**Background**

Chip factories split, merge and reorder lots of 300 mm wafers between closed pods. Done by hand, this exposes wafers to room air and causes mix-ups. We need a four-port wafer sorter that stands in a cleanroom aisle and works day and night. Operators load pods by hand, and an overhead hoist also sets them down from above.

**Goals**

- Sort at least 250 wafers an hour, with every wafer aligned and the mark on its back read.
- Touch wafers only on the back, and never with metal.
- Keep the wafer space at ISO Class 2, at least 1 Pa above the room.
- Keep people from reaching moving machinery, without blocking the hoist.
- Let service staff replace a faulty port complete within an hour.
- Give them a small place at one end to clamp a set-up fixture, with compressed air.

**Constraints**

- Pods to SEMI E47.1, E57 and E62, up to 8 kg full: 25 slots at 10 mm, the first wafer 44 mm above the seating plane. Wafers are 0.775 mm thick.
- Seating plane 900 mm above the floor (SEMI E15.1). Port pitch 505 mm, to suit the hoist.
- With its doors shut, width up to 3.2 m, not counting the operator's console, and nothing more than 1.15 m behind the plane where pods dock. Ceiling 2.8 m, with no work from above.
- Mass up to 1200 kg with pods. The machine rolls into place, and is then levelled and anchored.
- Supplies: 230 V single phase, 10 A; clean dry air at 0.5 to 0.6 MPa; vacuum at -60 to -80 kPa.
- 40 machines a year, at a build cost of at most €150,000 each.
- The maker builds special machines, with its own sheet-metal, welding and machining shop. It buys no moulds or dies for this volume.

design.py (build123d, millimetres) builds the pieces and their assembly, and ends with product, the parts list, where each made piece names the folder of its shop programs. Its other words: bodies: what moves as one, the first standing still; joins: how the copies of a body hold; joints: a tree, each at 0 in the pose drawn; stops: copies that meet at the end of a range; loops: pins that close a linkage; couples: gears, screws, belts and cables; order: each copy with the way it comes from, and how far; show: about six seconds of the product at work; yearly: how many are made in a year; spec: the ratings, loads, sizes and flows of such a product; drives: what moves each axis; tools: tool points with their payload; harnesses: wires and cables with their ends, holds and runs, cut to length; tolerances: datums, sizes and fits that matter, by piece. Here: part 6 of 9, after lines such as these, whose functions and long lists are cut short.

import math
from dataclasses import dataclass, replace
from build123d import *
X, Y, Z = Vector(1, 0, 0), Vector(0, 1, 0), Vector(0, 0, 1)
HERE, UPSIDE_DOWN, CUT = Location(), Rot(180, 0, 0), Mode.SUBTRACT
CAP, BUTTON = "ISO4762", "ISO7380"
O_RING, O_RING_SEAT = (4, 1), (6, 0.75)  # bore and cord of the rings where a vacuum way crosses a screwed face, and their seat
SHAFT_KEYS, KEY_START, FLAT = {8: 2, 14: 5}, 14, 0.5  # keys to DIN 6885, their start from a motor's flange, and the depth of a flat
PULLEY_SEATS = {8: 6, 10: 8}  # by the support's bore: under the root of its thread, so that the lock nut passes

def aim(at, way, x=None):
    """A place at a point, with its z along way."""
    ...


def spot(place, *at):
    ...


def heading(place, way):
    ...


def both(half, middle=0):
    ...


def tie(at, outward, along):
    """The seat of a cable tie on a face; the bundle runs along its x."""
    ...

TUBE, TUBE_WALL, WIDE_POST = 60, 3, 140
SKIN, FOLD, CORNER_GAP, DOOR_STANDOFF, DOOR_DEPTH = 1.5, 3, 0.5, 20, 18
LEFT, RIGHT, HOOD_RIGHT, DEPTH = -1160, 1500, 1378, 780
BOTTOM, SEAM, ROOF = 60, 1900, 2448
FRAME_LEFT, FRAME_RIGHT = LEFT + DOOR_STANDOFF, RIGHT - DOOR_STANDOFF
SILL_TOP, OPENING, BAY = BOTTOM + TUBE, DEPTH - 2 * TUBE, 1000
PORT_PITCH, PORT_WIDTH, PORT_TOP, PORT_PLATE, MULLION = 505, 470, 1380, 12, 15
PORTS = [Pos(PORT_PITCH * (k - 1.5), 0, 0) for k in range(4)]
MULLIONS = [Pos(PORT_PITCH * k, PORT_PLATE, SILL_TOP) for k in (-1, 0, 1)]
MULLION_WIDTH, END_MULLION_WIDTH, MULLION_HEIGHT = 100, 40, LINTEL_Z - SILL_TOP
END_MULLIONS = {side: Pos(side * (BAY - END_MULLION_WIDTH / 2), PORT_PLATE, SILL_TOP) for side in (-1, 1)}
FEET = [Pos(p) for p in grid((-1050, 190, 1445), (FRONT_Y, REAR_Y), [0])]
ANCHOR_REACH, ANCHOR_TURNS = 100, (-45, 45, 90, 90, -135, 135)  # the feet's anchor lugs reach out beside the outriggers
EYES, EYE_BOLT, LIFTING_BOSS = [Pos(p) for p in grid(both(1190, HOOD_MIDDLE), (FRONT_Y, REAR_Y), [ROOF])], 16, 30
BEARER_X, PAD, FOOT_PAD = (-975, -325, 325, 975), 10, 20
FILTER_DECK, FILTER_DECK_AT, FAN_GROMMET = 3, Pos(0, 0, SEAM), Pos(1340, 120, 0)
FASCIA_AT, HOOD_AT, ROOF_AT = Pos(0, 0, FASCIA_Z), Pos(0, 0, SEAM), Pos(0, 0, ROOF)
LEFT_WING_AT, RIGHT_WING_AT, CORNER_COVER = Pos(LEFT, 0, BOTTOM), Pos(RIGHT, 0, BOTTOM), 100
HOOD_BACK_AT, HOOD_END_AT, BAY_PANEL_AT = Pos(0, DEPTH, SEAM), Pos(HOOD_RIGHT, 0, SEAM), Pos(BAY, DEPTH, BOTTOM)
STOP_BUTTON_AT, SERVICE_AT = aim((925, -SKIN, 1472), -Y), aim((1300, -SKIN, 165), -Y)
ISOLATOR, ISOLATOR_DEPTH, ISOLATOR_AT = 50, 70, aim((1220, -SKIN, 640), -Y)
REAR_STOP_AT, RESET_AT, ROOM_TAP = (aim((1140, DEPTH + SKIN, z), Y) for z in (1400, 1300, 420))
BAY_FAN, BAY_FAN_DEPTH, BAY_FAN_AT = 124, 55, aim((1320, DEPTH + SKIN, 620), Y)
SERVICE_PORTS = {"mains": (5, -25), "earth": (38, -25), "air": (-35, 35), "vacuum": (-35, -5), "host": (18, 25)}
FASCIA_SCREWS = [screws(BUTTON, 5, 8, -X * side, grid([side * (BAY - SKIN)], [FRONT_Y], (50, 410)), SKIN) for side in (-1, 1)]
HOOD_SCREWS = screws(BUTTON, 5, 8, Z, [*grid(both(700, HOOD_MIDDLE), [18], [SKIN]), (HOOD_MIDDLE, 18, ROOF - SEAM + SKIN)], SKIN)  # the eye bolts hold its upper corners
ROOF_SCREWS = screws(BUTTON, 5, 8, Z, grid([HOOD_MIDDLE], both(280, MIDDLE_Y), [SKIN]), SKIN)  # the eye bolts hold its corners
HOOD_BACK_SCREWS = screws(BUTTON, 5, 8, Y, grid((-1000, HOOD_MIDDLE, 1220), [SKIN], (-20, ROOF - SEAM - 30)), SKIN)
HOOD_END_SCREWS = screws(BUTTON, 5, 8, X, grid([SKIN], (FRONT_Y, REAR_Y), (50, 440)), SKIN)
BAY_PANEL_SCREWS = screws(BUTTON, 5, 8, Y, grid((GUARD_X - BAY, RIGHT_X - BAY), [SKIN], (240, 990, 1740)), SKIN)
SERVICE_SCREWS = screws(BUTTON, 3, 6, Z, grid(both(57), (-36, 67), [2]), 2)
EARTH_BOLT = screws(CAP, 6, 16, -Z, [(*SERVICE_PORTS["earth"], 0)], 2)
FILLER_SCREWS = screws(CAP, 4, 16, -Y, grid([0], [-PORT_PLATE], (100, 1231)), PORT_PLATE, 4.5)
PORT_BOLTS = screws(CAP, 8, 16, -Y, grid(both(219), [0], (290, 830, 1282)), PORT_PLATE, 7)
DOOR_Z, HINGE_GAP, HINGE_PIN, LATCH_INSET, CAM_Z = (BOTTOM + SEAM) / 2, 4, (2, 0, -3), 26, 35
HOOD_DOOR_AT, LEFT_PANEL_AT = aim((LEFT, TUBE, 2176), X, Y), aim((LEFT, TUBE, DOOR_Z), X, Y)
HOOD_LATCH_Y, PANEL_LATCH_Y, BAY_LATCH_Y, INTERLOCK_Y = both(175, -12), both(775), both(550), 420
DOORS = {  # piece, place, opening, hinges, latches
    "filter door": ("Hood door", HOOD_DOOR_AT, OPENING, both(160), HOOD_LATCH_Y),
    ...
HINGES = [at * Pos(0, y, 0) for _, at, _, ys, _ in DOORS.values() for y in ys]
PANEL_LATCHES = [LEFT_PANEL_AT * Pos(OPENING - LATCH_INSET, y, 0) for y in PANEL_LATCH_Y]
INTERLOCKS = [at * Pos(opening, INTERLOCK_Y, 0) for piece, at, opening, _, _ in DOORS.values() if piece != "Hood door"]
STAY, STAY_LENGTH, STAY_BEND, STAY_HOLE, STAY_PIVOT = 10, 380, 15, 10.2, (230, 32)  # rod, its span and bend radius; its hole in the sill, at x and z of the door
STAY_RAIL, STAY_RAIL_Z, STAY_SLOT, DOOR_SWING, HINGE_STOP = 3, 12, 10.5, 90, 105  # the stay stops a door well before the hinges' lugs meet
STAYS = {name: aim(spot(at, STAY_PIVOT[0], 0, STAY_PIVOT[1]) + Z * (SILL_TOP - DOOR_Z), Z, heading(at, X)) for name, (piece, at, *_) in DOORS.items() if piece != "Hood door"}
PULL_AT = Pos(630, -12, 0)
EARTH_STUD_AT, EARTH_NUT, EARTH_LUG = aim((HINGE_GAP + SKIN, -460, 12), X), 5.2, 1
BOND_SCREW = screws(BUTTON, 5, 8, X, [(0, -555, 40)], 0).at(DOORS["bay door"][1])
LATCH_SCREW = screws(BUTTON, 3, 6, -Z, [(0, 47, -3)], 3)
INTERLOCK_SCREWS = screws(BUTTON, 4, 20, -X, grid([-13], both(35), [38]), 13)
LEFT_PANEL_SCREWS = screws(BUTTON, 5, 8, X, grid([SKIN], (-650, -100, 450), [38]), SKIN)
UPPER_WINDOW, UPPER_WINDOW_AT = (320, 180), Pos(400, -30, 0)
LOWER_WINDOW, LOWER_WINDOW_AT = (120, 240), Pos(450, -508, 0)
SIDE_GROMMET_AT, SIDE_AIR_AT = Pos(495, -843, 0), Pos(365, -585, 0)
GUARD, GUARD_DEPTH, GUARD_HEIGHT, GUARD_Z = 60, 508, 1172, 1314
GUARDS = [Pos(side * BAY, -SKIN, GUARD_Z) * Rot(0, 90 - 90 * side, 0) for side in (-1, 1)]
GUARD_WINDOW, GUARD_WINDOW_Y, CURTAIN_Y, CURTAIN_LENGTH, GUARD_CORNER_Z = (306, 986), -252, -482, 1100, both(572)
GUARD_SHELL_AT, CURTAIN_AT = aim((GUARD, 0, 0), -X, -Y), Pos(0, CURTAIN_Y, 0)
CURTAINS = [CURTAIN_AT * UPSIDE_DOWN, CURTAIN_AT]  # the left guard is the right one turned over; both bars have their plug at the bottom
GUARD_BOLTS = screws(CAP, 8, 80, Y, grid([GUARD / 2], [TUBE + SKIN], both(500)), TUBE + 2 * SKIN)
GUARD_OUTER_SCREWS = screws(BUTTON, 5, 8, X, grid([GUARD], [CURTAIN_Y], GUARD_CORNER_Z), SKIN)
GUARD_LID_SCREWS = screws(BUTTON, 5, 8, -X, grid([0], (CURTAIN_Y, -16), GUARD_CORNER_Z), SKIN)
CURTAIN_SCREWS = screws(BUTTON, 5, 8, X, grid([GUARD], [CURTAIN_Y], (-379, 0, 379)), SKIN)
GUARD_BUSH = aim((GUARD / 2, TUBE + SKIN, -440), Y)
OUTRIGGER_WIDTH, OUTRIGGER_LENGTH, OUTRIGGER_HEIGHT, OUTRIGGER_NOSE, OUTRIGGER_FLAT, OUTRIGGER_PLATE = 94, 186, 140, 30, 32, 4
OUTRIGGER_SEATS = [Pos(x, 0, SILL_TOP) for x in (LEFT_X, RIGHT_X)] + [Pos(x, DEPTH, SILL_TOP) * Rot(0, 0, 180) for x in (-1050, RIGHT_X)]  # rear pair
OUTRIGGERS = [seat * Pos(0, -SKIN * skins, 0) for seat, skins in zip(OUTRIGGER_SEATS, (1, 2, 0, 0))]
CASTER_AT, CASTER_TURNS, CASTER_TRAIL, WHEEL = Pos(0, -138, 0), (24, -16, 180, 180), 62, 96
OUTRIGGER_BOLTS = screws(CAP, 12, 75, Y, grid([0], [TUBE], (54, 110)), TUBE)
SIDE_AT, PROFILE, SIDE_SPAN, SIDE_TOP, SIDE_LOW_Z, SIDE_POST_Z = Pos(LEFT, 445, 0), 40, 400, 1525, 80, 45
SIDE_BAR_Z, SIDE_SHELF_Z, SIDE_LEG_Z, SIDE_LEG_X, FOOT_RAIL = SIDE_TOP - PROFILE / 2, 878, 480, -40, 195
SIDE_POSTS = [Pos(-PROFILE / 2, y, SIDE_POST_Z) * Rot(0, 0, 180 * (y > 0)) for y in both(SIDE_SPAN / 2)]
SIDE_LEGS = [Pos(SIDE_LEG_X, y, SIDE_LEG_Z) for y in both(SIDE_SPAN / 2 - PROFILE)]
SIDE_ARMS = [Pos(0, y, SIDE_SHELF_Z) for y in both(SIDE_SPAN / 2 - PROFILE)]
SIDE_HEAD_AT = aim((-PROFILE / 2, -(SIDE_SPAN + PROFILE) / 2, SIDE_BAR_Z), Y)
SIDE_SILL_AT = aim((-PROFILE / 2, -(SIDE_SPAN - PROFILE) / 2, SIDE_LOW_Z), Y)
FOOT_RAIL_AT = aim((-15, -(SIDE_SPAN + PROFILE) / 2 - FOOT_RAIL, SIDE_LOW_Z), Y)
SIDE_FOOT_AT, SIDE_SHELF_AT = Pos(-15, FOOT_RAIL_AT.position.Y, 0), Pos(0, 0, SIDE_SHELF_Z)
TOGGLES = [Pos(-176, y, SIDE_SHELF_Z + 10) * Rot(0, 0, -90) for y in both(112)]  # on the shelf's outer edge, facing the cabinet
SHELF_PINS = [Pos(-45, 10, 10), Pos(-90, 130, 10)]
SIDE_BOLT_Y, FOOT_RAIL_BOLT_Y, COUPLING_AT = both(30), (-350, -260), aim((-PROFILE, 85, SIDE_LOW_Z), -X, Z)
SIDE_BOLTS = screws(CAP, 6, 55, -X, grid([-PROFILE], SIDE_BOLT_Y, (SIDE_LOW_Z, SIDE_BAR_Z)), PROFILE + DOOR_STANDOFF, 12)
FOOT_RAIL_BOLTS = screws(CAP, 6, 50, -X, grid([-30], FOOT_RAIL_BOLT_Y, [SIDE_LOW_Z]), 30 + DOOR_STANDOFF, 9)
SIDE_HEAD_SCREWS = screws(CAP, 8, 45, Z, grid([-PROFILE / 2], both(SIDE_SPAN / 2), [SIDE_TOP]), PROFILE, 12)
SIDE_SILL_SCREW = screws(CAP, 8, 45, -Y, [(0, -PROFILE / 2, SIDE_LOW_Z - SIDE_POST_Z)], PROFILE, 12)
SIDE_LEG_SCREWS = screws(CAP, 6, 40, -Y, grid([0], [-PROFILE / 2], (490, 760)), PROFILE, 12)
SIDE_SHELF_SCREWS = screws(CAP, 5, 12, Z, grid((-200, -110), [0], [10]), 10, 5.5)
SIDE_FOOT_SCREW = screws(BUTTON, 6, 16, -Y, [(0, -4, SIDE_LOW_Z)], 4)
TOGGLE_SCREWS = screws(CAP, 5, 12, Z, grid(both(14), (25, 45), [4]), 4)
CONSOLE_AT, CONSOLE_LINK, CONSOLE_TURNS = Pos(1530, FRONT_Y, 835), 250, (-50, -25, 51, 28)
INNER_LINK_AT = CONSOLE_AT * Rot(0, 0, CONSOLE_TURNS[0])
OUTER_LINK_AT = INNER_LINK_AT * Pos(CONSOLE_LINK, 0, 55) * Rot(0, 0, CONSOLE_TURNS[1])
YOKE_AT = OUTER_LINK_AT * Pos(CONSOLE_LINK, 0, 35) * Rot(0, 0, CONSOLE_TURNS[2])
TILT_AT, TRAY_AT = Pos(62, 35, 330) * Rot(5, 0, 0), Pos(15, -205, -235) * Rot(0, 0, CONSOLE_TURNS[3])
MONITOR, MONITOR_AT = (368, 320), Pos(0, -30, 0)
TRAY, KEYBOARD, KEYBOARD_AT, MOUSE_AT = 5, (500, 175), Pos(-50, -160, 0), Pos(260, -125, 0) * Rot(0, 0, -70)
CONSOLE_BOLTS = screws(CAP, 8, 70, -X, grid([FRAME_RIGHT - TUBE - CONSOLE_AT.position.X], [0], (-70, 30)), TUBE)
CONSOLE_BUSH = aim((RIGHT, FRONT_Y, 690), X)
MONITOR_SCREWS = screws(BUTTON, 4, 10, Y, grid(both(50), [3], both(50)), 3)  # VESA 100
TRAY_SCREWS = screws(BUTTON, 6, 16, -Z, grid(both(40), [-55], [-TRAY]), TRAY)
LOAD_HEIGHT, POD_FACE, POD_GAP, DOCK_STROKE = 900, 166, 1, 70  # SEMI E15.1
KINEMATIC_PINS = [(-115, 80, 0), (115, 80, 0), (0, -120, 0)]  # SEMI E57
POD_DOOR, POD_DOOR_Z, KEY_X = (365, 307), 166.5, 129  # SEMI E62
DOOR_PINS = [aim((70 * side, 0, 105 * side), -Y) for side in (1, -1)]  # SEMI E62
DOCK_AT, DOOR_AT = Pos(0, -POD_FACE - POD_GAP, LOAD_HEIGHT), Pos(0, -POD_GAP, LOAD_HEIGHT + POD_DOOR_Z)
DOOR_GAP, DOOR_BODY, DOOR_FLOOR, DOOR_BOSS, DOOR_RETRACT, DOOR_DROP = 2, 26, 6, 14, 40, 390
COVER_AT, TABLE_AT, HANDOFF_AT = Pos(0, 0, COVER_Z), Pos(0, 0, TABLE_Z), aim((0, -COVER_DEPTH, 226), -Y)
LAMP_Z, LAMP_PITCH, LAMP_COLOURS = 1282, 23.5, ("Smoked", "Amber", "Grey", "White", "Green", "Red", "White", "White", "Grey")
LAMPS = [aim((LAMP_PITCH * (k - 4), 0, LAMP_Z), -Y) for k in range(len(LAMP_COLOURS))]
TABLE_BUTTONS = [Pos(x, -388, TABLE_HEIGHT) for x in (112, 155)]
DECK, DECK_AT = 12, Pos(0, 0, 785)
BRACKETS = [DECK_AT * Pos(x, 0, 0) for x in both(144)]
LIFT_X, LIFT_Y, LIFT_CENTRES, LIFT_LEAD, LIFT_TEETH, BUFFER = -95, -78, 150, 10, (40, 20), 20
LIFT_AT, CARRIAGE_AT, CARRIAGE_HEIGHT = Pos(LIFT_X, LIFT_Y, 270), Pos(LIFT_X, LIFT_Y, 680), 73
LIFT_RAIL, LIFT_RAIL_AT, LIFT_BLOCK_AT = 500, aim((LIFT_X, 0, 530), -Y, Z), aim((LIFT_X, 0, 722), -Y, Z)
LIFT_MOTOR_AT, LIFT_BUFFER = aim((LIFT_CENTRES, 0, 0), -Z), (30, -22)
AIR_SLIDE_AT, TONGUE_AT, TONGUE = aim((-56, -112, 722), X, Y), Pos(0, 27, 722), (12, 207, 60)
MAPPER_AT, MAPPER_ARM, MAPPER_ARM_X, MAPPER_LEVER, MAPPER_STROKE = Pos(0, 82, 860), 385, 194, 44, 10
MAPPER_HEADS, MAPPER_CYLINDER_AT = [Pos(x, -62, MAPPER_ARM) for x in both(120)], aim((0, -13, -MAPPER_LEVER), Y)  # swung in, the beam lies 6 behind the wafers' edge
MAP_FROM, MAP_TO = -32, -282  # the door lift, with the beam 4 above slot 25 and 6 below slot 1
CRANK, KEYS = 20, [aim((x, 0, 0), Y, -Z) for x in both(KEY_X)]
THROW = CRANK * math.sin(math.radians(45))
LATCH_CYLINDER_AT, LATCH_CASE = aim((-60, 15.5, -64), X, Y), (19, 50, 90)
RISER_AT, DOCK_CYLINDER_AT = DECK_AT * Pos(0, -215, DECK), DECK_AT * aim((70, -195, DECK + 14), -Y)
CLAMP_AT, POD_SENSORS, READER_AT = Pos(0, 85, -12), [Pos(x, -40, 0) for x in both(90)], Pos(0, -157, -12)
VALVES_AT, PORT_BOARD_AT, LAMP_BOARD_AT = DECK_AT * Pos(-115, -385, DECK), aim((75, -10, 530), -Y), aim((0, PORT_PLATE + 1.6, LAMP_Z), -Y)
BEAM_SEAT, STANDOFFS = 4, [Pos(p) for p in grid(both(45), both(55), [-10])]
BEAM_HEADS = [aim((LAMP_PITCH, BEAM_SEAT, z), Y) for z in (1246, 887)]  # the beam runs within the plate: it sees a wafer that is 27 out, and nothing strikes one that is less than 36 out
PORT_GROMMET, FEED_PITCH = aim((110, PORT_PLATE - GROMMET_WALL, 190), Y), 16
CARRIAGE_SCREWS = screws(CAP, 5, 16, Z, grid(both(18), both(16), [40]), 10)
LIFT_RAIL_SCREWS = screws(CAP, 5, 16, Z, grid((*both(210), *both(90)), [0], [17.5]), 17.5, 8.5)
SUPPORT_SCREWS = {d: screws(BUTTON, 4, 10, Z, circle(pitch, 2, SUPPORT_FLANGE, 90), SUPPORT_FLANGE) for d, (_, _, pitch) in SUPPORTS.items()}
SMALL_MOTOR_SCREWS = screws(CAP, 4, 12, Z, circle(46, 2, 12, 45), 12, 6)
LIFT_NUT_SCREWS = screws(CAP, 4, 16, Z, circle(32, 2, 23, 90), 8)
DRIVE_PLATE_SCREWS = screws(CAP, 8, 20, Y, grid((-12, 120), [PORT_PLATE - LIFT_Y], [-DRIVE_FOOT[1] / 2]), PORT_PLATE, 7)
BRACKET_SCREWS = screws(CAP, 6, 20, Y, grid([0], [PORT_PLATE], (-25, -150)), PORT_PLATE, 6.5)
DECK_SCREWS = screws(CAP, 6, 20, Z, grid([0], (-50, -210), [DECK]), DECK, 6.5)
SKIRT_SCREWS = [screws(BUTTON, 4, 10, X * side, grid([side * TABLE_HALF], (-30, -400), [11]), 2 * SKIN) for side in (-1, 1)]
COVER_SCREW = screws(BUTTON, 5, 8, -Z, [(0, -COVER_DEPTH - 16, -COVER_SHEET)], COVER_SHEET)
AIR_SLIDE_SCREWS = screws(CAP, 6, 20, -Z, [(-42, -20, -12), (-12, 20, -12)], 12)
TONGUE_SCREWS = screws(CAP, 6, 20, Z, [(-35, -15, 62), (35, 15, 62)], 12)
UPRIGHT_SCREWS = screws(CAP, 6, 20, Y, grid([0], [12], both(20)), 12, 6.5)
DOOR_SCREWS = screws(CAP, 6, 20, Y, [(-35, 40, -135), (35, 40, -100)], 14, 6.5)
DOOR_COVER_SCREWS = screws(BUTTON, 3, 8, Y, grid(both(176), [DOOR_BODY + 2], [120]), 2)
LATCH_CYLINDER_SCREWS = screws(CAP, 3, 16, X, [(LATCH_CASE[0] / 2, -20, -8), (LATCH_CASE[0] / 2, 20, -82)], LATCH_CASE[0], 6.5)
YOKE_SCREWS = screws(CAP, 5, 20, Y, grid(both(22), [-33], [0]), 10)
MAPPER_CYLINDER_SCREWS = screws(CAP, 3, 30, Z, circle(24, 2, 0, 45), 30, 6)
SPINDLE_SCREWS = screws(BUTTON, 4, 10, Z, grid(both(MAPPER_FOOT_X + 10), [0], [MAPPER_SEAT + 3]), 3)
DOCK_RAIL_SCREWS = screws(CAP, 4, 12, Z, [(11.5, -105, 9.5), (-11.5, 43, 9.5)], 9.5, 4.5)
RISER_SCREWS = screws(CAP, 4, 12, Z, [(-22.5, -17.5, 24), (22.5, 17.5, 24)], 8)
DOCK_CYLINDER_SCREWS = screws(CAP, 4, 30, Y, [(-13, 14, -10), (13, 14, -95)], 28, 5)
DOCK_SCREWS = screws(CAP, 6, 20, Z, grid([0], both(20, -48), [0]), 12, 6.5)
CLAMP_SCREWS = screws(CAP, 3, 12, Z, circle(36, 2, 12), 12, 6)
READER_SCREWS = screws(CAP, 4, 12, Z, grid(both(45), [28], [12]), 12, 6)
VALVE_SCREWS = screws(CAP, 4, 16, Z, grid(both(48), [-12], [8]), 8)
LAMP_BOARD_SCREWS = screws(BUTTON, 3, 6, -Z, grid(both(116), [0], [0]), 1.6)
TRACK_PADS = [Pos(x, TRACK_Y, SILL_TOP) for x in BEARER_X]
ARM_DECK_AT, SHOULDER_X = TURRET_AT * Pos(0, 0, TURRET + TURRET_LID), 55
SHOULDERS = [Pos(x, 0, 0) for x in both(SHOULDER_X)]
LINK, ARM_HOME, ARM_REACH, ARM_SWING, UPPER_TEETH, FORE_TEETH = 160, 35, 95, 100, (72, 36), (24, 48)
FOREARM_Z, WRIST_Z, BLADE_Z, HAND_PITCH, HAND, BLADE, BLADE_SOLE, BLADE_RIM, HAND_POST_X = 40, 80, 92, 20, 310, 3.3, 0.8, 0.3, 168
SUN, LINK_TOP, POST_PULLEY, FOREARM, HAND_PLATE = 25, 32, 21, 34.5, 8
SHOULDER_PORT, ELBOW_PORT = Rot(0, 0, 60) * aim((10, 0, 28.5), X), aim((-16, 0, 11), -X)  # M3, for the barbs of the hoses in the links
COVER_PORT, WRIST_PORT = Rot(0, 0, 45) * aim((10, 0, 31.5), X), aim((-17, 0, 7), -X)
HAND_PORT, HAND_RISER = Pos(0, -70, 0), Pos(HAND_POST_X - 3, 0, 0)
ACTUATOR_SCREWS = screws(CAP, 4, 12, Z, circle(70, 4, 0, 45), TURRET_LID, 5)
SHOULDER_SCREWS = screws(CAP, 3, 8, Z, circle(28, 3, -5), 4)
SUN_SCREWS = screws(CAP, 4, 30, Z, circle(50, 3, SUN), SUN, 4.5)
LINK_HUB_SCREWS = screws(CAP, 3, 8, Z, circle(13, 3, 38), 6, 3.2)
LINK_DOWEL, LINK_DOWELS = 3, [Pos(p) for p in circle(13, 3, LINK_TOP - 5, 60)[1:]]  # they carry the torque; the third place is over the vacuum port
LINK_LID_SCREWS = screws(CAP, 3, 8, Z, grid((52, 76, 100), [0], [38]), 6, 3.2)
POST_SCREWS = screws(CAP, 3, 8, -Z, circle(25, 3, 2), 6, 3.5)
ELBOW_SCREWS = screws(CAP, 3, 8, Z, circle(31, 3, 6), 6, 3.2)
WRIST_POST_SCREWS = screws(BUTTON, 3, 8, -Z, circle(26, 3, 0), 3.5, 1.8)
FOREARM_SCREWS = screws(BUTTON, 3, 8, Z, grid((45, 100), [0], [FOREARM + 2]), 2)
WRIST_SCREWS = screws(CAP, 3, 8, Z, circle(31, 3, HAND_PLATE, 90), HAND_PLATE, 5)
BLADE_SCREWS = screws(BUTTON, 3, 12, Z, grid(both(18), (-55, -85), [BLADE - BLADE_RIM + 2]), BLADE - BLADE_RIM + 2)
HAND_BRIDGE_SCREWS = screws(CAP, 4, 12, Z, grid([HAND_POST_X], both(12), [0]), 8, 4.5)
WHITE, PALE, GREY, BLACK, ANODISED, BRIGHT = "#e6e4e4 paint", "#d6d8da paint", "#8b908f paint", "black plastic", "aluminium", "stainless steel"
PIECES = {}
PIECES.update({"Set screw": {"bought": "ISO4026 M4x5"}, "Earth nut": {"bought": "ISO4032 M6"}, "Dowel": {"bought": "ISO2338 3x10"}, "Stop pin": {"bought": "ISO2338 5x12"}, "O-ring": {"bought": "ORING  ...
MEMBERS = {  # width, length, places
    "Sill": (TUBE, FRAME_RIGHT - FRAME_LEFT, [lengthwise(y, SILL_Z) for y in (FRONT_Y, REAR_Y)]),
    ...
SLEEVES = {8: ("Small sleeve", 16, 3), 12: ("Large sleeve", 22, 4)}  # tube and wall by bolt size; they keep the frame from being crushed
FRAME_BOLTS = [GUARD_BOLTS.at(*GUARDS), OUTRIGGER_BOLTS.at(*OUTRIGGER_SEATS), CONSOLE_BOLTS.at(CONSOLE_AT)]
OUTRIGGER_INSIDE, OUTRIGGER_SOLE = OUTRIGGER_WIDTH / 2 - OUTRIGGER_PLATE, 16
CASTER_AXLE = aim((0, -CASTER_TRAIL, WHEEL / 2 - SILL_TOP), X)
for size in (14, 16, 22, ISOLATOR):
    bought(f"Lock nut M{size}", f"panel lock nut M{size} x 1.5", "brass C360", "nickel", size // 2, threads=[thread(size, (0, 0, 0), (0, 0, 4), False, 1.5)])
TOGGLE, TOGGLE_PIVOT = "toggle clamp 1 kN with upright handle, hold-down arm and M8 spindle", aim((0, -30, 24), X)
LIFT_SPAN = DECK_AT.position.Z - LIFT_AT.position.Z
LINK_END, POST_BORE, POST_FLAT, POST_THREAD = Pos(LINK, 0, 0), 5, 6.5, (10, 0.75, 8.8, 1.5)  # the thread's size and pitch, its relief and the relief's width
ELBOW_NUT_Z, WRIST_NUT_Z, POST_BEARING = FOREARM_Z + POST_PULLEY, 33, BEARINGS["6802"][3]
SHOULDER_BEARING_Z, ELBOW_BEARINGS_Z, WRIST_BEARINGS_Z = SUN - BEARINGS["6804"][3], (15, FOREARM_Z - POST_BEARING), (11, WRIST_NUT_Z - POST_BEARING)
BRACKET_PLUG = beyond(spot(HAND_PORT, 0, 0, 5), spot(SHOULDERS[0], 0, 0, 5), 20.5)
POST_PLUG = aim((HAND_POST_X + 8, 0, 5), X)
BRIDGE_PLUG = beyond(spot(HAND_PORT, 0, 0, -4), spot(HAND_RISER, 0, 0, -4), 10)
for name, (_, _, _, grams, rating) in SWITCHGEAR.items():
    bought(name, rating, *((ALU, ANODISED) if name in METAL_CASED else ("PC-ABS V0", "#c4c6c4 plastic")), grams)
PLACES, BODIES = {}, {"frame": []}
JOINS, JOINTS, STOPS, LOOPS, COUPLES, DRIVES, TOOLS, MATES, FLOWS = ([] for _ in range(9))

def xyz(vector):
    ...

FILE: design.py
class Bench:
    """Fits copies to one body, in a frame of its own. Moves lead from a copy's place outward, in that copy's frame."""

    def __init__(self, at=HERE, body="frame", steps=None):
        self.at, self.body, self.steps = at, body, [] if steps is None else steps

    def on(self, at=HERE, body=None):
        return Bench(self.at * at, body or self.body, self.steps)

    def aside(self, at=HERE, body=None):
        """A bench for a group that is built apart and then mounted."""
        return Bench(self.at * at, body or self.body)

    def point(self, *at):
        return xyz(spot(self.at, *at or (0, 0, 0)))

    def way(self, way):
        return xyz(heading(self.at, way))

    def copy(self, piece):
        PLACES.setdefault(piece, []).append(self.at)
        name = f"{piece}-{len(PLACES[piece])}"
        BODIES.setdefault(self.body, []).append(name)
        return name

    def route(self, moves):
        if len(moves) == 1:
            return {"from": self.way(moves[0].normalized()), "travel": moves[0].length}
        return {"path": [self.way(move) for move in moves]} if moves else {}

    def step(self, copies, *moves, **joins):
        """Fits copies together. A keyword joins the first to another copy: weld="Sill-1"."""
        self.steps.append({"put": copies, **self.route(moves)})
        JOINS.extend([copies[0], other, how] for how, other in joins.items())
        return copies

    def put_all(self, piece, places, *moves, **joins):
        first, copies = len(self.steps), []
        for bench in map(self.on, places):
            copies.append(bench.copy(piece))
            JOINS.extend([copies[-1], other, how] for how, other in joins.items())
            route = bench.route(moves)
            if like := [step for step in self.steps[first:] if route.items() <= step.items()]:
                like[0]["put"].append(copies[-1])
            else:
                self.steps.append({"put": copies[-1:], **route})
        return copies

    def put(self, piece, at=HERE, *moves, **joins):
        return self.put_all(piece, [at], *moves, **joins)[0]

    def unit(self, case, output, moving, at, *moves, **joins):
        """Fits a bought unit, whose output belongs to the body of the bench that moves."""
        return self.on(at).step([self.on(at).copy(case), self.on(at, moving.body).copy(output)], *moves, **joins)

    def bearing(self, size, shaft, at, move, housing):
        """Presses a bearing into a housing and gives its inner ring."""
        return self.unit(f"Bearing {size} outer", f"Bearing {size} inner", shaft, at, move, press=housing)[1]

    def screw(self, *sets, singly=False, spare=1):
        for s in sets:
            piece = f"{'Cap' if s.kind == CAP else 'Button'} screw M{s.d}x{s.length}"
            PIECES[piece] = {"bought": f"{s.kind} M{s.d}x{s.length}", "finish": BRIGHT}
            for seats in zip(s.seats) if singly else [s.seats]:
                self.put_all(piece, [seat * up(-s.sunk) for seat in seats], Z * (s.length + s.sunk + spare))

    def set_screw(self, at, z, radius, way=X, moves=()):
        hub = self.on(at)
        hub.step([hub.on(aim(Z * z + way * (radius + 5), way)).copy("Set screw")], *moves or [way * 8])

    def pulley(self, piece, at, shaft, *screw_moves, off=Z):
        copy = self.put(piece, at, off * 32)
        self.set_screw(at, 4, shaft / 2, moves=screw_moves)
        return copy

    def belt(self, piece, at):
        """A belt is wound on over the flanges while its take-up is slack."""
        copy = self.put(piece, at)
        self.steps[-1]["in_place"] = "wound"
        return copy

    def turned_in(self, at, axis, angle):
        self.steps[-1]["turn"] = {"at": self.on(at).point(), "axis": self.way(axis), "angle": angle}

    def mount(self, name, group, *moves):
        self.steps += [{"group": name, "steps": group.steps}, {"put": [f"@{name}"], **group.route(moves)}]

    def joint(self, kind, name, at, axis, span=None, **more):
        """Adds a joint on this bench's body and gives a bench for the body that it moves."""
        pivot = self.on(at)
        JOINTS.append({"name": name, "type": kind, "on": self.body, "moves": name, "at": pivot.point(), "axis": pivot.way(axis), **more})
        if span:
            JOINTS[-1]["range"] = xyz(span)
        return self.on(body=name)

    def drive(self, by, rated, peak, speed, brake=False):
        DRIVES.append({"joint": self.body, "by": by, "rated": rated, "peak": peak, "speed": speed, "brake": brake})

    def follow(self, driver, *between, **how):
        COUPLES.append({"follows": self.body, "drive": driver.body, "between": list(between), **how})

    def stop(self, at, *between):
        STOPS.append({"joint": self.body, "at": round(at, 4), "between": list(between)})

    def slot(self, pin, at, axis, along):
        LOOPS.append({"between": [self.body, pin.body], "type": "slot", "at": self.point(*at), "axis": self.way(axis), "along": self.way(along)})


def up(z):
    return Pos(0, 0, z)


def press(shaft, *rings):
    JOINS.extend([ring, shaft, "press"] for ring in rings)


def vacuum_way(start, end):
    FLOWS.append({"of": "air", "bar": -0.8, "in": start, "out": end})


def weld_frame(shop):
    boxes = {}

    def weld(copy, place, xs, ys, zs):
        """Welds a piece to every tube that it butts on."""
        box = [sorted(pair) for pair in zip(*(spot(place, *corner) for corner in zip(xs, ys, zs)))]
        for other, others in boxes.items():
            shared = sorted(min(a[1], b[1]) - max(a[0], b[0]) for a, b in zip(box, others))
            if shared[0] > -0.01 and shared[1] > 10:
                JOINS.append([copy, other, "weld"])
        return box

    for name, (width, length, places) in MEMBERS.items():
        for place in places:
            copy = shop.step([shop.on(place).copy(name)], *[Z * 100] * bool(boxes))[0]
            boxes[copy] = weld(copy, place, both(width / 2), both(TUBE / 2), (0, length))
        if name == "Cross tube":
            deck = shop.put("Filter deck", FILTER_DECK_AT, Z * 50)
            weld(deck, FILTER_DECK_AT, (FRAME_LEFT, FRAME_RIGHT), (0, DEPTH), (0, FILTER_DECK))
    for piece, places, move, box in (
        ("Mullion", MULLIONS, -Y * 80, (both(MULLION_WIDTH / 2), (0, MULLION), (0, MULLION_HEIGHT))),
        *[(piece, [END_MULLIONS[side]], -Y * 80, (both(END_MULLION_WIDTH / 2), (0, MULLION), (0, MULLION_HEIGHT))) for piece, side in (("Left end mullion", -1), ("End mullion", 1))],
        ("Track pad", TRACK_PADS, Z * 30, (both(20), both(20), (0, PAD))),
        ("Foot pad", [foot * up(BOTTOM) for foot in FEET], -Z * 30, (both(20), both(20), (-FOOT_PAD, 0))),
        ("Lifting boss", EYES, Z * 80, (both(12), both(12), (-TUBE, 0))),
        *[(SLEEVES[s.d][0], s.seats, -Z * 80, (both(8), both(8), (-TUBE, 0))) for s in FRAME_BOLTS],
    ):
        for place, copy in zip(places, shop.put_all(piece, places, move)):
            weld(copy, place, *box)
    for hinge in HINGES:
        weld(shop.put(f"{hand_of(hinge)} frame leaf", hinge, X * 20, -Z * 60), hinge, (0, 2), both(30), (1, 50))
    shop.put_all("Levelling foot", [place * Rot(0, 0, turn) for place, turn in zip(FEET, ANCHOR_TURNS)], -Z * 60)


def fit_stop_button(shop, name, place):
    head = shop.joint("slide", name, place, Z, (-5, 0))
    JOINTS[-1]["holds_by"] = shop.unit("Stop button body", "Stop button head", head, place, Z * 50)
    shop.put("Lock nut M22", place * up(-SKIN - 4), -Z * 50)


def fit_front(shop):
    shop.put_all("Filler strip", MULLIONS, -Y * 30)
    shop.screw(FILLER_SCREWS.at(*MULLIONS))
    shop.put("Fascia", FASCIA_AT, -Y * 60)
    shop.screw(*[s.at(FASCIA_AT) for s in FASCIA_SCREWS])
    fit_stop_button(shop, "stop button", STOP_BUTTON_AT)
    shop.put("Left wing", LEFT_WING_AT, -Y * 80)
    shop.put("Corner cover", RIGHT_WING_AT, -Y * 80, glue=shop.put("Right wing", RIGHT_WING_AT, -Y * 80))
    knob = shop.joint("hinge", "isolator", ISOLATOR_AT, Z, (0, 90), holds_by=["Isolator-1", "Isolator knob-1"])
    shop.unit("Isolator", "Isolator knob", knob, ISOLATOR_AT, Z * 80)
    shop.put(f"Lock nut M{ISOLATOR}", ISOLATOR_AT * up(-SKIN - 4), -Z * 75)
    service = shop.aside(SERVICE_AT)
    service.put("Service plate")
    service.screw(EARTH_BOLT)
    for z in (2, 2 + EARTH_NUT + EARTH_LUG):
        service.put("Earth nut", Pos(*SERVICE_PORTS["earth"], z), Z * 20)
    for port, piece, neck in (("mains", "Mains gland", 16), ("air", "Bulkhead union", 14), ("vacuum", "Bulkhead union", 14), ("host", "Host socket", 22)):
        service.put(piece, Pos(*SERVICE_PORTS[port], 2), Z * 30)
        service.put(f"Lock nut M{neck}", Pos(*SERVICE_PORTS[port], -4), -Z * 30)
    shop.mount("service plate", service, Z * 40)
    shop.screw(SERVICE_SCREWS.at(SERVICE_AT))


def fit_hood(shop):
    shop.put("Hood front", HOOD_AT, -Y * 80)
    shop.screw(HOOD_SCREWS.at(HOOD_AT), singly=True, spare=450)
    for piece, place, move, fixing in (
        ("Hood back", HOOD_BACK_AT, Y, HOOD_BACK_SCREWS),
        ("Hood end", HOOD_END_AT, X, HOOD_END_SCREWS),
        ("Roof", ROOF_AT, Z, ROOF_SCREWS),
    ):
        shop.put(piece, place, move * 80)
        shop.screw(fixing.at(place))
    shop.put_all("Eye bolt", [eye * up(SKIN) for eye in EYES], Z * 30)


def fit_bay_panel(shop):
    shop.put("Bay panel", BAY_PANEL_AT, Y * 80)
    shop.screw(BAY_PANEL_SCREWS.at(BAY_PANEL_AT))
    fit_stop_button(shop, "rear stop button", REAR_STOP_AT)
    shop.put("Reset button", RESET_AT, Z * 30, snap="Bay panel-1")
    shop.put("Bay fan", BAY_FAN_AT, Z * 70, snap="Bay panel-1")


def fit_outriggers(shop):
    for n, (place, seat, turn) in enumerate(zip(OUTRIGGERS, OUTRIGGER_SEATS, CASTER_TURNS), 1):
        bench = shop.aside(place)
        sole = bench.put("Outrigger sole")
        strap = bench.put("Outrigger strap", HERE, Z * 150, weld=sole)
        for side in (-1, 1):
            cheek = bench.put("Outrigger cheek", Pos(side * (OUTRIGGER_INSIDE + OUTRIGGER_PLATE / 2), 0, 0), X * side * 20, weld=strap)
            JOINS.append([cheek, sole, "weld"])
        swivel = bench.joint("hinge", f"caster {n}", CASTER_AT, Z).on(CASTER_AT * Rot(0, 0, turn))
        wheel = swivel.joint("hinge", f"wheel {n}", CASTER_AXLE, Z).on(CASTER_AXLE)
        bench.step([bench.on(CASTER_AT).copy("Caster stem"), swivel.copy("Caster body"), wheel.copy("Caster wheel")], -Z * 30)
        shop.mount(f"outrigger {n}", bench, -Y * 50)
        shop.screw(OUTRIGGER_BOLTS.at(seat))


def fit_guards(shop):
    for n, place in enumerate(GUARDS, 1):
        bench = shop.aside(place)
        shell = bench.put("Guard shell", GUARD_SHELL_AT)
        bench.put("Guard pane", GUARD_SHELL_AT * Pos(-GUARD_WINDOW_Y, 0, SKIN + 3), Z * GUARD, glue=shell)
        frame = bench.aside()
        frame.put_all("Guard arm", map(up, GUARD_CORNER_Z), -Y * 20, weld=frame.put("Guard stile"))
        bench.mount(f"guard frame {n}", frame, -X * GUARD)
        bench.unit("Light curtain", "Curtain lens", bench, CURTAINS[n - 1], -X * GUARD, glue=f"Curtain lens-{n}")
        bench.screw(GUARD_OUTER_SCREWS, CURTAIN_SCREWS)
        shop.mount(f"guard {n}", bench, -Y * 50)
        shop.screw(GUARD_BOLTS.at(place))
        shop.put("Cable bush", place * GUARD_BUSH, Z * 90, snap=("Front wide post-1", "Guard post-1")[n - 1])


def fit_guard_lids(shop):
    for n, place in enumerate(GUARDS, 1):
        lid = shop.aside(place)
        lid.put("Guard pane", aim((SKIN + 3, GUARD_WINDOW_Y, 0), X), Z * 20, glue=lid.put("Guard lid"))
        shop.mount(f"guard lid {n}", lid, -X * 10, -Y * 600)
        shop.screw(GUARD_LID_SCREWS.at(place))


def fit_latches(door, places):
    """Each goes in with its cam along the slot and is turned home. Gives the joints at which they are open."""
    opened = {}
    for place in places:
        n, bench = len(PLACES.get("Latch handle", [])) + 1, door.on(place)
        handle = bench.joint("hinge", f"door latch {n}", HERE, Z, (0, 90), holds_by=[f"Latch housing-{n}", f"Latch handle-{n}"])
        bench.unit("Latch housing", "Latch handle", handle, HERE, -Z * 50)
        bench.turned_in(HERE, Z, 90)
        bench.screw(LATCH_SCREW)
        opened[handle.body] = 90
    return opened


def fit_left_panel(shop):
    shop.put_all("Side spacer", [SIDE_AT * aim((DOOR_STANDOFF, 0, z), -X) for z in (SIDE_LOW_Z, SIDE_BAR_Z)], Z * 20)
    bench = shop.aside(LEFT_PANEL_AT)
    panel = bench.put("Left panel")
    bench.put("Upper side window", UPPER_WINDOW_AT, -Z * 20, glue=panel)
    bench.put("Lower side window", LOWER_WINDOW_AT, -Z * 20, glue=panel)
    bench.put("Side gasket", HERE, Z * 60, glue=panel)
    bench.put("Side grommet", SIDE_GROMMET_AT, -Z * 20, snap=panel)
    bench.put("Bulkhead union", SIDE_AIR_AT * UPSIDE_DOWN, Z * 30)
    bench.put("Lock nut M14", SIDE_AIR_AT * up(SKIN), Z * 30)
    shop.mount("left panel", bench, -Z * 80)
    shop.screw(LEFT_PANEL_SCREWS.at(LEFT_PANEL_AT))
    fit_latches(shop, PANEL_LATCHES)


def hand_of(hinge):
    return "Right" if heading(hinge, Y).Z > 0 else "Left"


def fit_door_posts(shop):
    shop.put_all("Door switch", INTERLOCKS, -X * 20)
    shop.screw(INTERLOCK_SCREWS.at(*INTERLOCKS), BOND_SCREW, singly=True, spare=20)


def hang_doors(shop):
    for name in sorted(DOORS, key=lambda name: name == "bay door"):
        piece, place, opening, hinge_ys, latch_ys = DOORS[name]
        post, hand, hinges = shop.on(place), hand_of(place), [Pos(0, y, 0) for y in hinge_ys]
        door = post.joint("hinge", name, Pos(HINGE_PIN), Y, (0, DOOR_SWING if name in STAYS else HINGE_STOP), holds_by="hand", lifts_off=piece != "Rear door")  # a shut rear door stands under the top rail
        swing, bench = JOINTS[-1], door.aside()
        leaf = bench.put(piece)
        leaves = bench.put_all(f"{hand} door leaf", hinges, -X * 20, weld=leaf)
        if name in STAYS:
            level = heading(place.inverse(), Z * (SILL_TOP + STAY_RAIL_Z + STAY_RAIL / 2 - DOOR_Z))
            rail = bench.put("Stay rail", aim(level, -Y), Y * 30, weld=leaf)
        if piece == "Bay door":
            bench.put("Earth stud", EARTH_STUD_AT, -Z * 20, press=leaf)  # clinched
            bench.put("Earth nut", EARTH_STUD_AT * up(EARTH_LUG), Z * 20)
        if piece == "Hood door":
            bench.put("Door pull", PULL_AT, -Z * 30, snap=leaf)
        else:
            bench.put("Door magnet", Pos(opening, INTERLOCK_Y, 0), Z * 30, glue=leaf)
            bench.put("Rear gasket" if piece == "Rear door" else "Side gasket", HERE, Z * 30, glue=leaf)
        door.mount(name, bench, heading(place.inverse(), Z * 27), X * 10, -Z * 80)
        door.turned_in(Pos(HINGE_PIN), Y, 85)
        if name in STAYS:
            stay = shop.joint("hinge", f"{name} stay", STAYS[name], Z, lifts_off=True)
            moves = Z * (1300 if piece == "Rear door" else 200), heading(STAYS[name].inverse() * place, Z * 100)
            door.stop(DOOR_SWING, rail, stay.put("Door stay", STAYS[name], *moves))
            door.slot(stay, spot(place.inverse() * STAYS[name], STAY_LENGTH, 0, STAY_RAIL_Z + STAY_RAIL / 2), Y, X)
        else:
            door.stop(HINGE_STOP, leaf, leaves[0].replace("door", "frame"))
        swing["after"] = fit_latches(door, [Pos(opening - LATCH_INSET, y, 0) for y in latch_ys])


def fit_side_frame(shop):
    bench = shop.aside(SIDE_AT)
    bench.put("Side sill", SIDE_SILL_AT)
    bench.put_all("Side post", SIDE_POSTS, -Y * 30)
    bench.screw(SIDE_SILL_SCREW.at(*SIDE_POSTS))
    bench.step([bench.on(SIDE_HEAD_AT).copy("Side head")], Z * 30)
    bench.screw(SIDE_HEAD_SCREWS)
    for n, (leg, arm) in enumerate(zip(SIDE_LEGS, SIDE_ARMS), 1):
        bracket = bench.aside()
        bracket.put("Shelf arm", arm, Z * 20, weld=bracket.put("Shelf leg", leg))
        bench.mount(f"shelf bracket {n}", bracket, -X * 60)
    bench.screw(SIDE_LEG_SCREWS.at(*SIDE_POSTS))
    shelf = bench.put("Side shelf", SIDE_SHELF_AT, -X * 60)
    bench.screw(SIDE_SHELF_SCREWS.at(*SIDE_ARMS))
    bench.on(SIDE_SHELF_AT).put_all("Shelf pin", SHELF_PINS, Z * 20, press=shelf)
    for n, place in enumerate(TOGGLES, 1):
        lever = bench.joint("hinge", f"toggle {n}", place * TOGGLE_PIVOT, Z, (0, 90), holds_by=[f"Toggle base-{n}", f"Toggle lever-{n}"])
        bench.unit("Toggle base", "Toggle lever", lever, place, Z * 20)
    bench.screw(TOGGLE_SCREWS.at(*TOGGLES))
    bench.put("Air coupling", COUPLING_AT, Z * 30)
    shop.mount("side frame", bench, -X * 60)
    side = shop.on(SIDE_AT)
    side.put("Foot rail", FOOT_RAIL_AT, -X * 50)
    side.put("Side foot", SIDE_FOOT_AT, -Y * 60)
    side.screw(SIDE_BOLTS, FOOT_RAIL_BOLTS, SIDE_FOOT_SCREW.at(SIDE_FOOT_AT))


def fit_console(shop):
    bench, copies = shop, [shop.on(CONSOLE_AT).copy("Console bracket")]
    for name, piece, place, axis, span in (
        ("console swing", "Console inner link", INNER_LINK_AT, Z, (-30, 50)),
        ("console fold", "Console outer link", OUTER_LINK_AT, Z, (-30, 50)),
        ("console pan", "Console yoke", YOKE_AT, Z, (-45, 45)),
        ("monitor tilt", "Console head", YOKE_AT * TILT_AT, X, (-20, 5)),
    ):
        bench = bench.joint("hinge", name, place, axis, span, holds_by=[copies[-1], f"{piece}-1"])
        copies.append(bench.on(place).copy(piece))
    tray = shop.on(YOKE_AT * TRAY_AT, "console pan").joint("hinge", "tray swivel", HERE, Z, (-50, 5), holds_by=["Console yoke-1", "Console tray carrier-1"])
    shop.step([*copies, tray.copy("Console tray carrier")], X * 80)
    shop.screw(CONSOLE_BOLTS.at(CONSOLE_AT))
    shop.put("Console bush", CONSOLE_BUSH, Z * 90, snap="Corner cover-1")
    head = bench.on(YOKE_AT * TILT_AT * MONITOR_AT)
    head.unit("Monitor case", "Monitor screen", head, HERE, -Y * 30)
    head.screw(MONITOR_SCREWS)
    MATES.append(["Console head-1", "VESA 100"])
    sheet = tray.put("Keyboard tray", HERE, -Z * 20)
    tray.screw(TRAY_SCREWS)
    tray.put("Keyboard", KEYBOARD_AT, Z * 30, rests=sheet)
    tray.put("Mouse", MOUSE_AT, Z * 30, rests=sheet)


def build_dock(port, n):
    """The table's deck with the dock's guide and cylinder. Gives the deck, its buffer and the dock's bench."""
    bench = port.aside()
    deck = bench.put("Table deck", DECK_AT)
    buffer_copy = bench.put("Tall buffer", DECK_AT * Pos(LIFT_X, LIFT_Y) * Pos(*LIFT_BUFFER) * UPSIDE_DOWN, Z * 20)
    dock = bench.joint("slide", f"dock {n}", RISER_AT, Y, (-DOCK_STROKE, 0))
    bench.unit("Dock rail", "Dock block", dock, RISER_AT, Z * 30)
    bench.screw(DOCK_RAIL_SCREWS.at(RISER_AT))
    dock.put("Dock riser", RISER_AT, Z * 30)
    dock.screw(RISER_SCREWS.at(RISER_AT))
    cylinder = bench.unit("Dock cylinder", "Dock rod", dock, DOCK_CYLINDER_AT, -Z * 20, Y * 40)
    bench.screw(DOCK_CYLINDER_SCREWS.at(DOCK_CYLINDER_AT))
    dock.drive(cylinder, 63, 74, 70)  # at the reducer's 0.37 MPa
    dock.stop(-DOCK_STROKE, *cylinder)
    dock.stop(0, *cylinder)
    bench.put("Port valves", VALVES_AT, Z * 30)
    bench.screw(VALVE_SCREWS.at(VALVES_AT))
    port.mount(f"deck {n}", bench, Z * 40)
    port.screw(DECK_SCREWS.at(*BRACKETS))
    return deck, buffer_copy, port.on(body=dock.body)


def fit_dock_plate(dock, n):
    bench = dock.aside(DOCK_AT)
    plate = bench.put("Dock plate")
    bench.put_all("Kinematic pin", [Pos(p) for p in KINEMATIC_PINS], Z * 20)
    bench.put_all("Pod sensor", POD_SENSORS, Z * 30)
    bench.put("Tag reader", READER_AT, -Z * 20)
    actuator = bench.aside(CLAMP_AT)
    clamp = actuator.joint("hinge", f"clamp {n}", HERE, Z, (0, 90))
    clamp.drive(actuator.unit("Clamp actuator", "Clamp shaft", clamp, HERE), 0.3, 0.35, 300)
    clamp.put("Clamp key", HERE, Z * 20)
    clamp.set_screw(HERE, 6, 2)
    bench.mount(f"pod clamp {n}", actuator, -Z * 40)
    bench.screw(READER_SCREWS.at(READER_AT), CLAMP_SCREWS.at(CLAMP_AT))
    dock.mount(f"dock plate {n}", bench, Z * 40)
    dock.screw(DOCK_SCREWS.at(DOCK_AT))
    TOOLS.append({"on": plate, "at": bench.point(0, 0, POD_DOOR_Z), "payload_kg": 9})
    MATES.append([plate, "load port", bench.point(), bench.way(Z)])


def fit_latch(door, n):
    """Fits out the port door; the bench is in the door's frame."""
    leaf = door.put("Port door")
    door.put_all("Suction cup", DOOR_PINS, Z * 20)
    door.put_all("Door pin", DOOR_PINS, Z * 20, press=leaf)
    bench = door.aside()
    slider = bench.joint("slide", f"latch {n}", LATCH_CYLINDER_AT, Z, (0, 2 * THROW))
    slider.put("Latch slider")
    cylinder = bench.unit("Latch cylinder", "Latch rod", slider, LATCH_CYLINDER_AT, -Z * 25)
    door.mount(f"latch drive {n}", bench, Y * 30)
    door.screw(LATCH_CYLINDER_SCREWS.at(LATCH_CYLINDER_AT))
    slider.drive(cylinder, 220, 245, 100)
    slider.stop(0, *cylinder)
    slider.stop(2 * THROW, *cylinder)
    for side, place in zip(("left", "right"), KEYS):
        key = door.joint("hinge", f"{side} key {n}", place, Z)
        key.put("Latch key", place, -Z * 30)
        key.put("Latch crank", place, Z * 30)
        key.set_screw(place, 18, 3.5, -X, moves=(-X * 12, Z * 30))
        slider.slot(key, spot(place, THROW, THROW, 10), Y, Z)
    link_cups(door, n)
    door.put("Door cover", HERE, Y * 20)
    door.screw(DOOR_COVER_SCREWS)
    MATES.append([leaf, "port door", door.point(), door.way(-Y)])


def fit_mapper(door, n):
    """The bench is in the mapper's frame."""
    door.put("Mapper yoke", HERE, Y * 20)
    door.screw(YOKE_SCREWS)
    rod = door.joint("slide", f"mapper {n}", MAPPER_CYLINDER_AT, Z, (0, MAPPER_STROKE), after={f"door {n}": DOOR_RETRACT, f"door lift {n}": MAP_FROM})
    arms = door.joint("hinge", f"mapper arms {n}", HERE, X)
    arms.put("Mapper lever", HERE, Y * 30)
    arms.put("Mapper spindle", aim((0, 0, 0), X), Z * 260)
    arms.set_screw(HERE, 0, 3.5, Y)
    arms.put("Mapper frame", HERE, Z * 20)
    arms.put_all("Mapper head", MAPPER_HEADS, -Z * 8)
    arms.screw(SPINDLE_SCREWS)
    cylinder = door.unit("Mapper cylinder", "Mapper rod", rod, MAPPER_CYLINDER_AT, Y * 20, Z * 40)
    door.screw(MAPPER_CYLINDER_SCREWS.at(MAPPER_CYLINDER_AT))
    rod.drive(cylinder, 42, 56, 30)
    rod.stop(0, *cylinder)
    rod.stop(MAPPER_STROKE, *cylinder)
    arms.slot(rod, (0, 0, -MAPPER_LEVER), X, Z)

def fit_port(shop, n):
    port = shop.aside(PORTS[n - 1])
    plate = port.put("Port plate")
    port.put("Lift rail", LIFT_RAIL_AT, Z * 20)
    port.screw(LIFT_RAIL_SCREWS.at(LIFT_RAIL_AT))
    lift = port.joint("slide", f"door lift {n}", LIFT_BLOCK_AT, X, (-DOOR_DROP, 0), after={f"door {n}": DOOR_RETRACT})
    lift.put("Guide block", LIFT_BLOCK_AT, X * 110)
    carriage = lift.put("Lift carriage", CARRIAGE_AT, -Y * 30)
    door = lift.joint("slide", f"door {n}", AIR_SLIDE_AT, X, (0, DOOR_RETRACT))
    slide = lift.unit("Air slide table", "Air slide body", door, AIR_SLIDE_AT, Z * 20)
    lift.screw(CARRIAGE_SCREWS.at(LIFT_BLOCK_AT), AIR_SLIDE_SCREWS.at(AIR_SLIDE_AT))
    door.drive(slide, 130, 157, 80)
    door.stop(0, *slide)
    door.stop(DOOR_RETRACT, *slide)

    base = port.on(LIFT_AT)
    screw, rotor = base.joint("hinge", f"lift screw {n}", HERE, Z), base.joint("hinge", f"lift motor {n}", LIFT_MOTOR_AT, -Z)
    base.put("Drive plate", HERE, -Y * 20)
    base.unit("Lift support", "Lift support rings", screw, HERE, Z * 30)
    lift.stop(-DOOR_DROP, carriage, base.put("Buffer", Pos(*LIFT_BUFFER), Z * 20))
    lift.drive(base.unit("Lift motor", "Lift motor shaft", rotor, LIFT_MOTOR_AT, -Z * 40), 340, 1000, 250, brake=True)
    base.screw(DRIVE_PLATE_SCREWS, SUPPORT_SCREWS[8], SMALL_MOTOR_SCREWS.at(LIFT_MOTOR_AT))
    spindle, nut = base.step([screw.copy("Lift screw"), lift.on(CARRIAGE_AT).copy("Lift nut")], Z * 560)
    lift.screw(LIFT_NUT_SCREWS.at(CARRIAGE_AT))
    large, small = screw.pulley("Pulley 40T", up(-40), PULLEY_SEATS[8] - 2 * FLAT, off=-Z), rotor.pulley("Pulley 20T", LIFT_MOTOR_AT * up(13), 8)
    screw.follow(lift, spindle, nut, ratio=-360 / LIFT_LEAD, unit=True)
    rotor.follow(screw, small, large, belt=base.belt("Lift belt", up(-31)))
    outer, upper_ring = base.unit("Bearing 608 outer", "Bearing 608 inner", screw, up(LIFT_SPAN), Z * 20)
    press(spindle, upper_ring)

    door.put("Door tongue", TONGUE_AT, Y * 200)
    door.screw(TONGUE_SCREWS.at(AIR_SLIDE_AT))
    leaf = door.aside()
    fit_latch(leaf.on(DOOR_AT), n)
    leaf.put("Door upright", TONGUE_AT, Y * 20)
    leaf.screw(DOOR_SCREWS.at(DOOR_AT))
    fit_mapper(leaf.on(MAPPER_AT), n)
    port.put("Grommet", PORT_GROMMET, Z * 20, snap=plate)
    port.put_all("Beam head", BEAM_HEADS, Z * 20)
    port.put("Lamp board", LAMP_BOARD_AT, -Z * 20)
    port.screw(LAMP_BOARD_SCREWS.at(LAMP_BOARD_AT))
    standoffs = port.on(PORT_BOARD_AT).put_all("Board standoff", STANDOFFS, Z * 20)
    board = port.put("Port board", PORT_BOARD_AT, Z * 20)
    JOINS.extend([board, standoff, "snap"] for standoff in standoffs)
    for colour, place in zip(LAMP_COLOURS, LAMPS):
        port.put(f"{colour} lens", place, Z * 20, snap=plate)
    wire_head(port, n)
    door.mount(f"port door {n}", leaf, Y * 60)
    door.screw(UPRIGHT_SCREWS.at(TONGUE_AT))

    port.put_all("Table bracket", BRACKETS, -Y * 30)
    port.screw(BRACKET_SCREWS.at(*BRACKETS))
    deck, upper_buffer, dock = build_dock(port, n)
    press(deck, outer)
    lift.stop(0, carriage, upper_buffer)
    loom = Harness(port, f"port {n} loom", braided=True)
    top = port.put("Table top", TABLE_AT, Z * 30, -Y * 480)
    port.on(TABLE_AT).put_all("Table button", TABLE_BUTTONS, Z * 30, snap=top)
    port.put("Table skirt", TABLE_AT, -Y * 480)
    port.screw(*[s.at(TABLE_AT) for s in SKIRT_SCREWS])
    fit_dock_plate(dock, n)
    for branch in (wire_table, wire_dock, wire_door):
        branch(loom)
    shop.mount(f"load port {n}", port, -Y * 120)
    shop.screw(PORT_BOLTS.at(port.at))


def fit_port_covers(shop):
    for n, place in enumerate(PORTS, 1):
        cover = shop.aside(place)
        shell = cover.put("Lower cover", COVER_AT)
        cover.put("Cover floor", COVER_AT, -Z * 20, weld=shell)
        cover.put("Handoff sensor", HANDOFF_AT, Z * 30, snap=shell)
        shop.mount(f"lower cover {n}", cover, -Y * 8, -Z * 10, -Y * 500)
        shop.screw(COVER_SCREW.at(place * DECK_AT))


def fit_sealed(bench, piece, seat):
    """Presses a rotary seal into a piece and sets it over a post."""
    group = bench.aside()
    copy = group.put(piece)
    group.put("Rotary seal", seat, -Z * 10, press=copy)
    bench.mount(copy.lower().replace("-", " "), group, Z * 20)


def fit_joint_pulley(post, wheel, joint, levels):
    """Presses two bearings into a joint's pulley, with the spacer between them, and pushes it onto the post."""
    group, (lower, upper) = wheel.aside(), map(up, levels)
    copy = group.put(f"{joint} pulley")
    group.bearing("6802", post, lower, -Z * 10, copy)
    group.on(body=post.body).put(f"{joint} spacer", HERE, Z * 30)
    group.bearing("6802", post, upper, Z * 15, copy)
    post.mount(f"{wheel.body} pulley", group, Z * 60)
    return copy


def fit_arm(deck, side):
    """One arm; side is -1 for the left, which carries the lower hand."""
    name, swing = ("lower", "upper")[side > 0], 90 - side * (90 - ARM_HOME)
    shoulder = deck.on(SHOULDERS[side > 0])
    link = shoulder.joint("hinge", f"{name} reach", HERE, -Z * side, (0, ARM_SWING)).on(Rot(0, 0, swing))
    link.drive(shoulder.step([shoulder.copy("Reach actuator"), link.copy("Reach output")], -Z * 20), 2.9, 7, 200)
    shoulder.screw(ACTUATOR_SCREWS)
    shaft = link.put("Shoulder shaft", HERE, Z * 20)
    link.screw(SHOULDER_SCREWS)
    housing = shoulder.aside()
    sun = housing.put("Sun pulley")
    housing.bearing("6804", link, up(SHOULDER_BEARING_Z), Z * 20, sun)
    shoulder.mount(f"{name} sun pulley", housing, Z * 40)
    shoulder.screw(SUN_SCREWS)

    post = link.on(LINK_END)
    elbow = post.joint("hinge", f"{name} elbow", HERE, -Z * side).on(Rot(0, 0, 180 - 2 * swing))
    tray = link.aside()
    tray.put("Upper link")
    elbow_post = tray.put("Elbow post", LINK_END, Z * 30)
    tray.screw(POST_SCREWS.at(LINK_END))
    link.mount(f"{name} link", tray, Z * 40)
    elbow_pulley = fit_joint_pulley(post, elbow, "Elbow", ELBOW_BEARINGS_Z)
    elbow.follow(link, elbow_pulley, sun, belt=link.belt("Upper belt", up(15.7)), ratio=-UPPER_TEETH[0] / UPPER_TEETH[1])  # the sun stands still and the link carries the belt round it
    hose = link_hose(link, f"{name} link", (shaft, SHOULDER_PORT), (elbow_post, LINK_END * ELBOW_PORT), (last("Upper link"), tie((76, 6, 26), Y, X)))
    hose.run("in", 78, (30, 18, 28.5), "clip", 74, (105, 10, 20), "out")
    lid = link.put("Link lid", HERE, Z * 40)
    press(lid, *link.put_all("Dowel", LINK_DOWELS, Z * 20, press=shaft))
    link.screw(LINK_HUB_SCREWS, LINK_LID_SCREWS)

    forearm = elbow.on(up(FOREARM_Z))
    wrist = forearm.joint("hinge", f"{name} wrist", LINK_END, -Z * side).on(LINK_END * Rot(0, 0, swing - 180))
    tray = forearm.aside()
    tray.put("Forearm")
    wrist_post = tray.put("Wrist post", LINK_END, Z * 30)
    tray.screw(WRIST_POST_SCREWS.at(LINK_END))
    forearm.mount(f"{name} forearm", tray, Z * 40)
    forearm.screw(ELBOW_SCREWS)
    post_pulley = post.put("Post pulley", up(FOREARM_Z), Z * 40)
    post.put("Post nut", up(ELBOW_NUT_Z), Z * 20)  # both post nuts are set with thread locker
    wrist_pulley = fit_joint_pulley(forearm, wrist, "Wrist", WRIST_BEARINGS_Z)
    forearm.put("Post nut", LINK_END * up(WRIST_NUT_Z), Z * 20)
    wrist.follow(elbow, wrist_pulley, post_pulley, belt=forearm.belt("Forearm belt", up(11.7)), ratio=-FORE_TEETH[0] / FORE_TEETH[1])  # the post pulley is fast to the link
    hose = link_hose(forearm, f"{name} forearm", (f"Forearm cover-{1 + (side > 0)}", COVER_PORT), (wrist_post, LINK_END * WRIST_PORT), (last("Forearm"), tie((100, 9, 6), Z, X)))
    hose.run("in", 108, (30, 15, 30), (62, 3, 24), "clip", 45, "out")
    fit_sealed(forearm, "Forearm cover", up(POST_PULLEY + 5.5))
    forearm.screw(FOREARM_SCREWS)

    hand = wrist.on(Pos(-side * SHOULDER_X, 0, WRIST_Z - FOREARM_Z))
    fit_sealed(hand, "Hand post" if side > 0 else "Hand bracket", SHOULDERS[side > 0])
    hand.put("Set screw", POST_PLUG if side > 0 else BRACKET_PLUG, Z * 8)
    hand.screw(WRIST_SCREWS.at(SHOULDERS[side > 0]))
    hand = hand.on(up(BLADE_Z - WRIST_Z + HAND_PITCH * (side > 0)))
    sunk = up(-O_RING_SEAT[1] / 2)
    if side > 0:
        hand.put("O-ring", HAND_RISER * up(-HAND_PLATE) * sunk, Z * 10)
        hand.put("Hand bridge", HERE, Z * 20)
        hand.put("Set screw", BRIDGE_PLUG, Z * 8)
        hand.screw(HAND_BRIDGE_SCREWS)
    hand.put("O-ring", HAND_PORT * sunk, Z * 10)
    blade = hand.put("Blade", HERE, Z * 20, glue=hand.put("Blade sole", HERE, Z * 20))  # fired together with a glass frit
    hand.put("Blade clamp", HERE, Z * 20)
    hand.screw(BLADE_SCREWS)
    TOOLS.append({"on": blade, "at": hand.point(0, -HAND, BLADE), "payload_kg": 0.13})
    vacuum_way(hand.point(0, 60 - HAND, BLADE - 1), forearm.on(LINK_END * WRIST_PORT).point(0, 0, -2))
    vacuum_way(forearm.on(COVER_PORT).point(0, 0, -2), post.on(ELBOW_PORT).point(0, 0, -2))
    return hand, blade
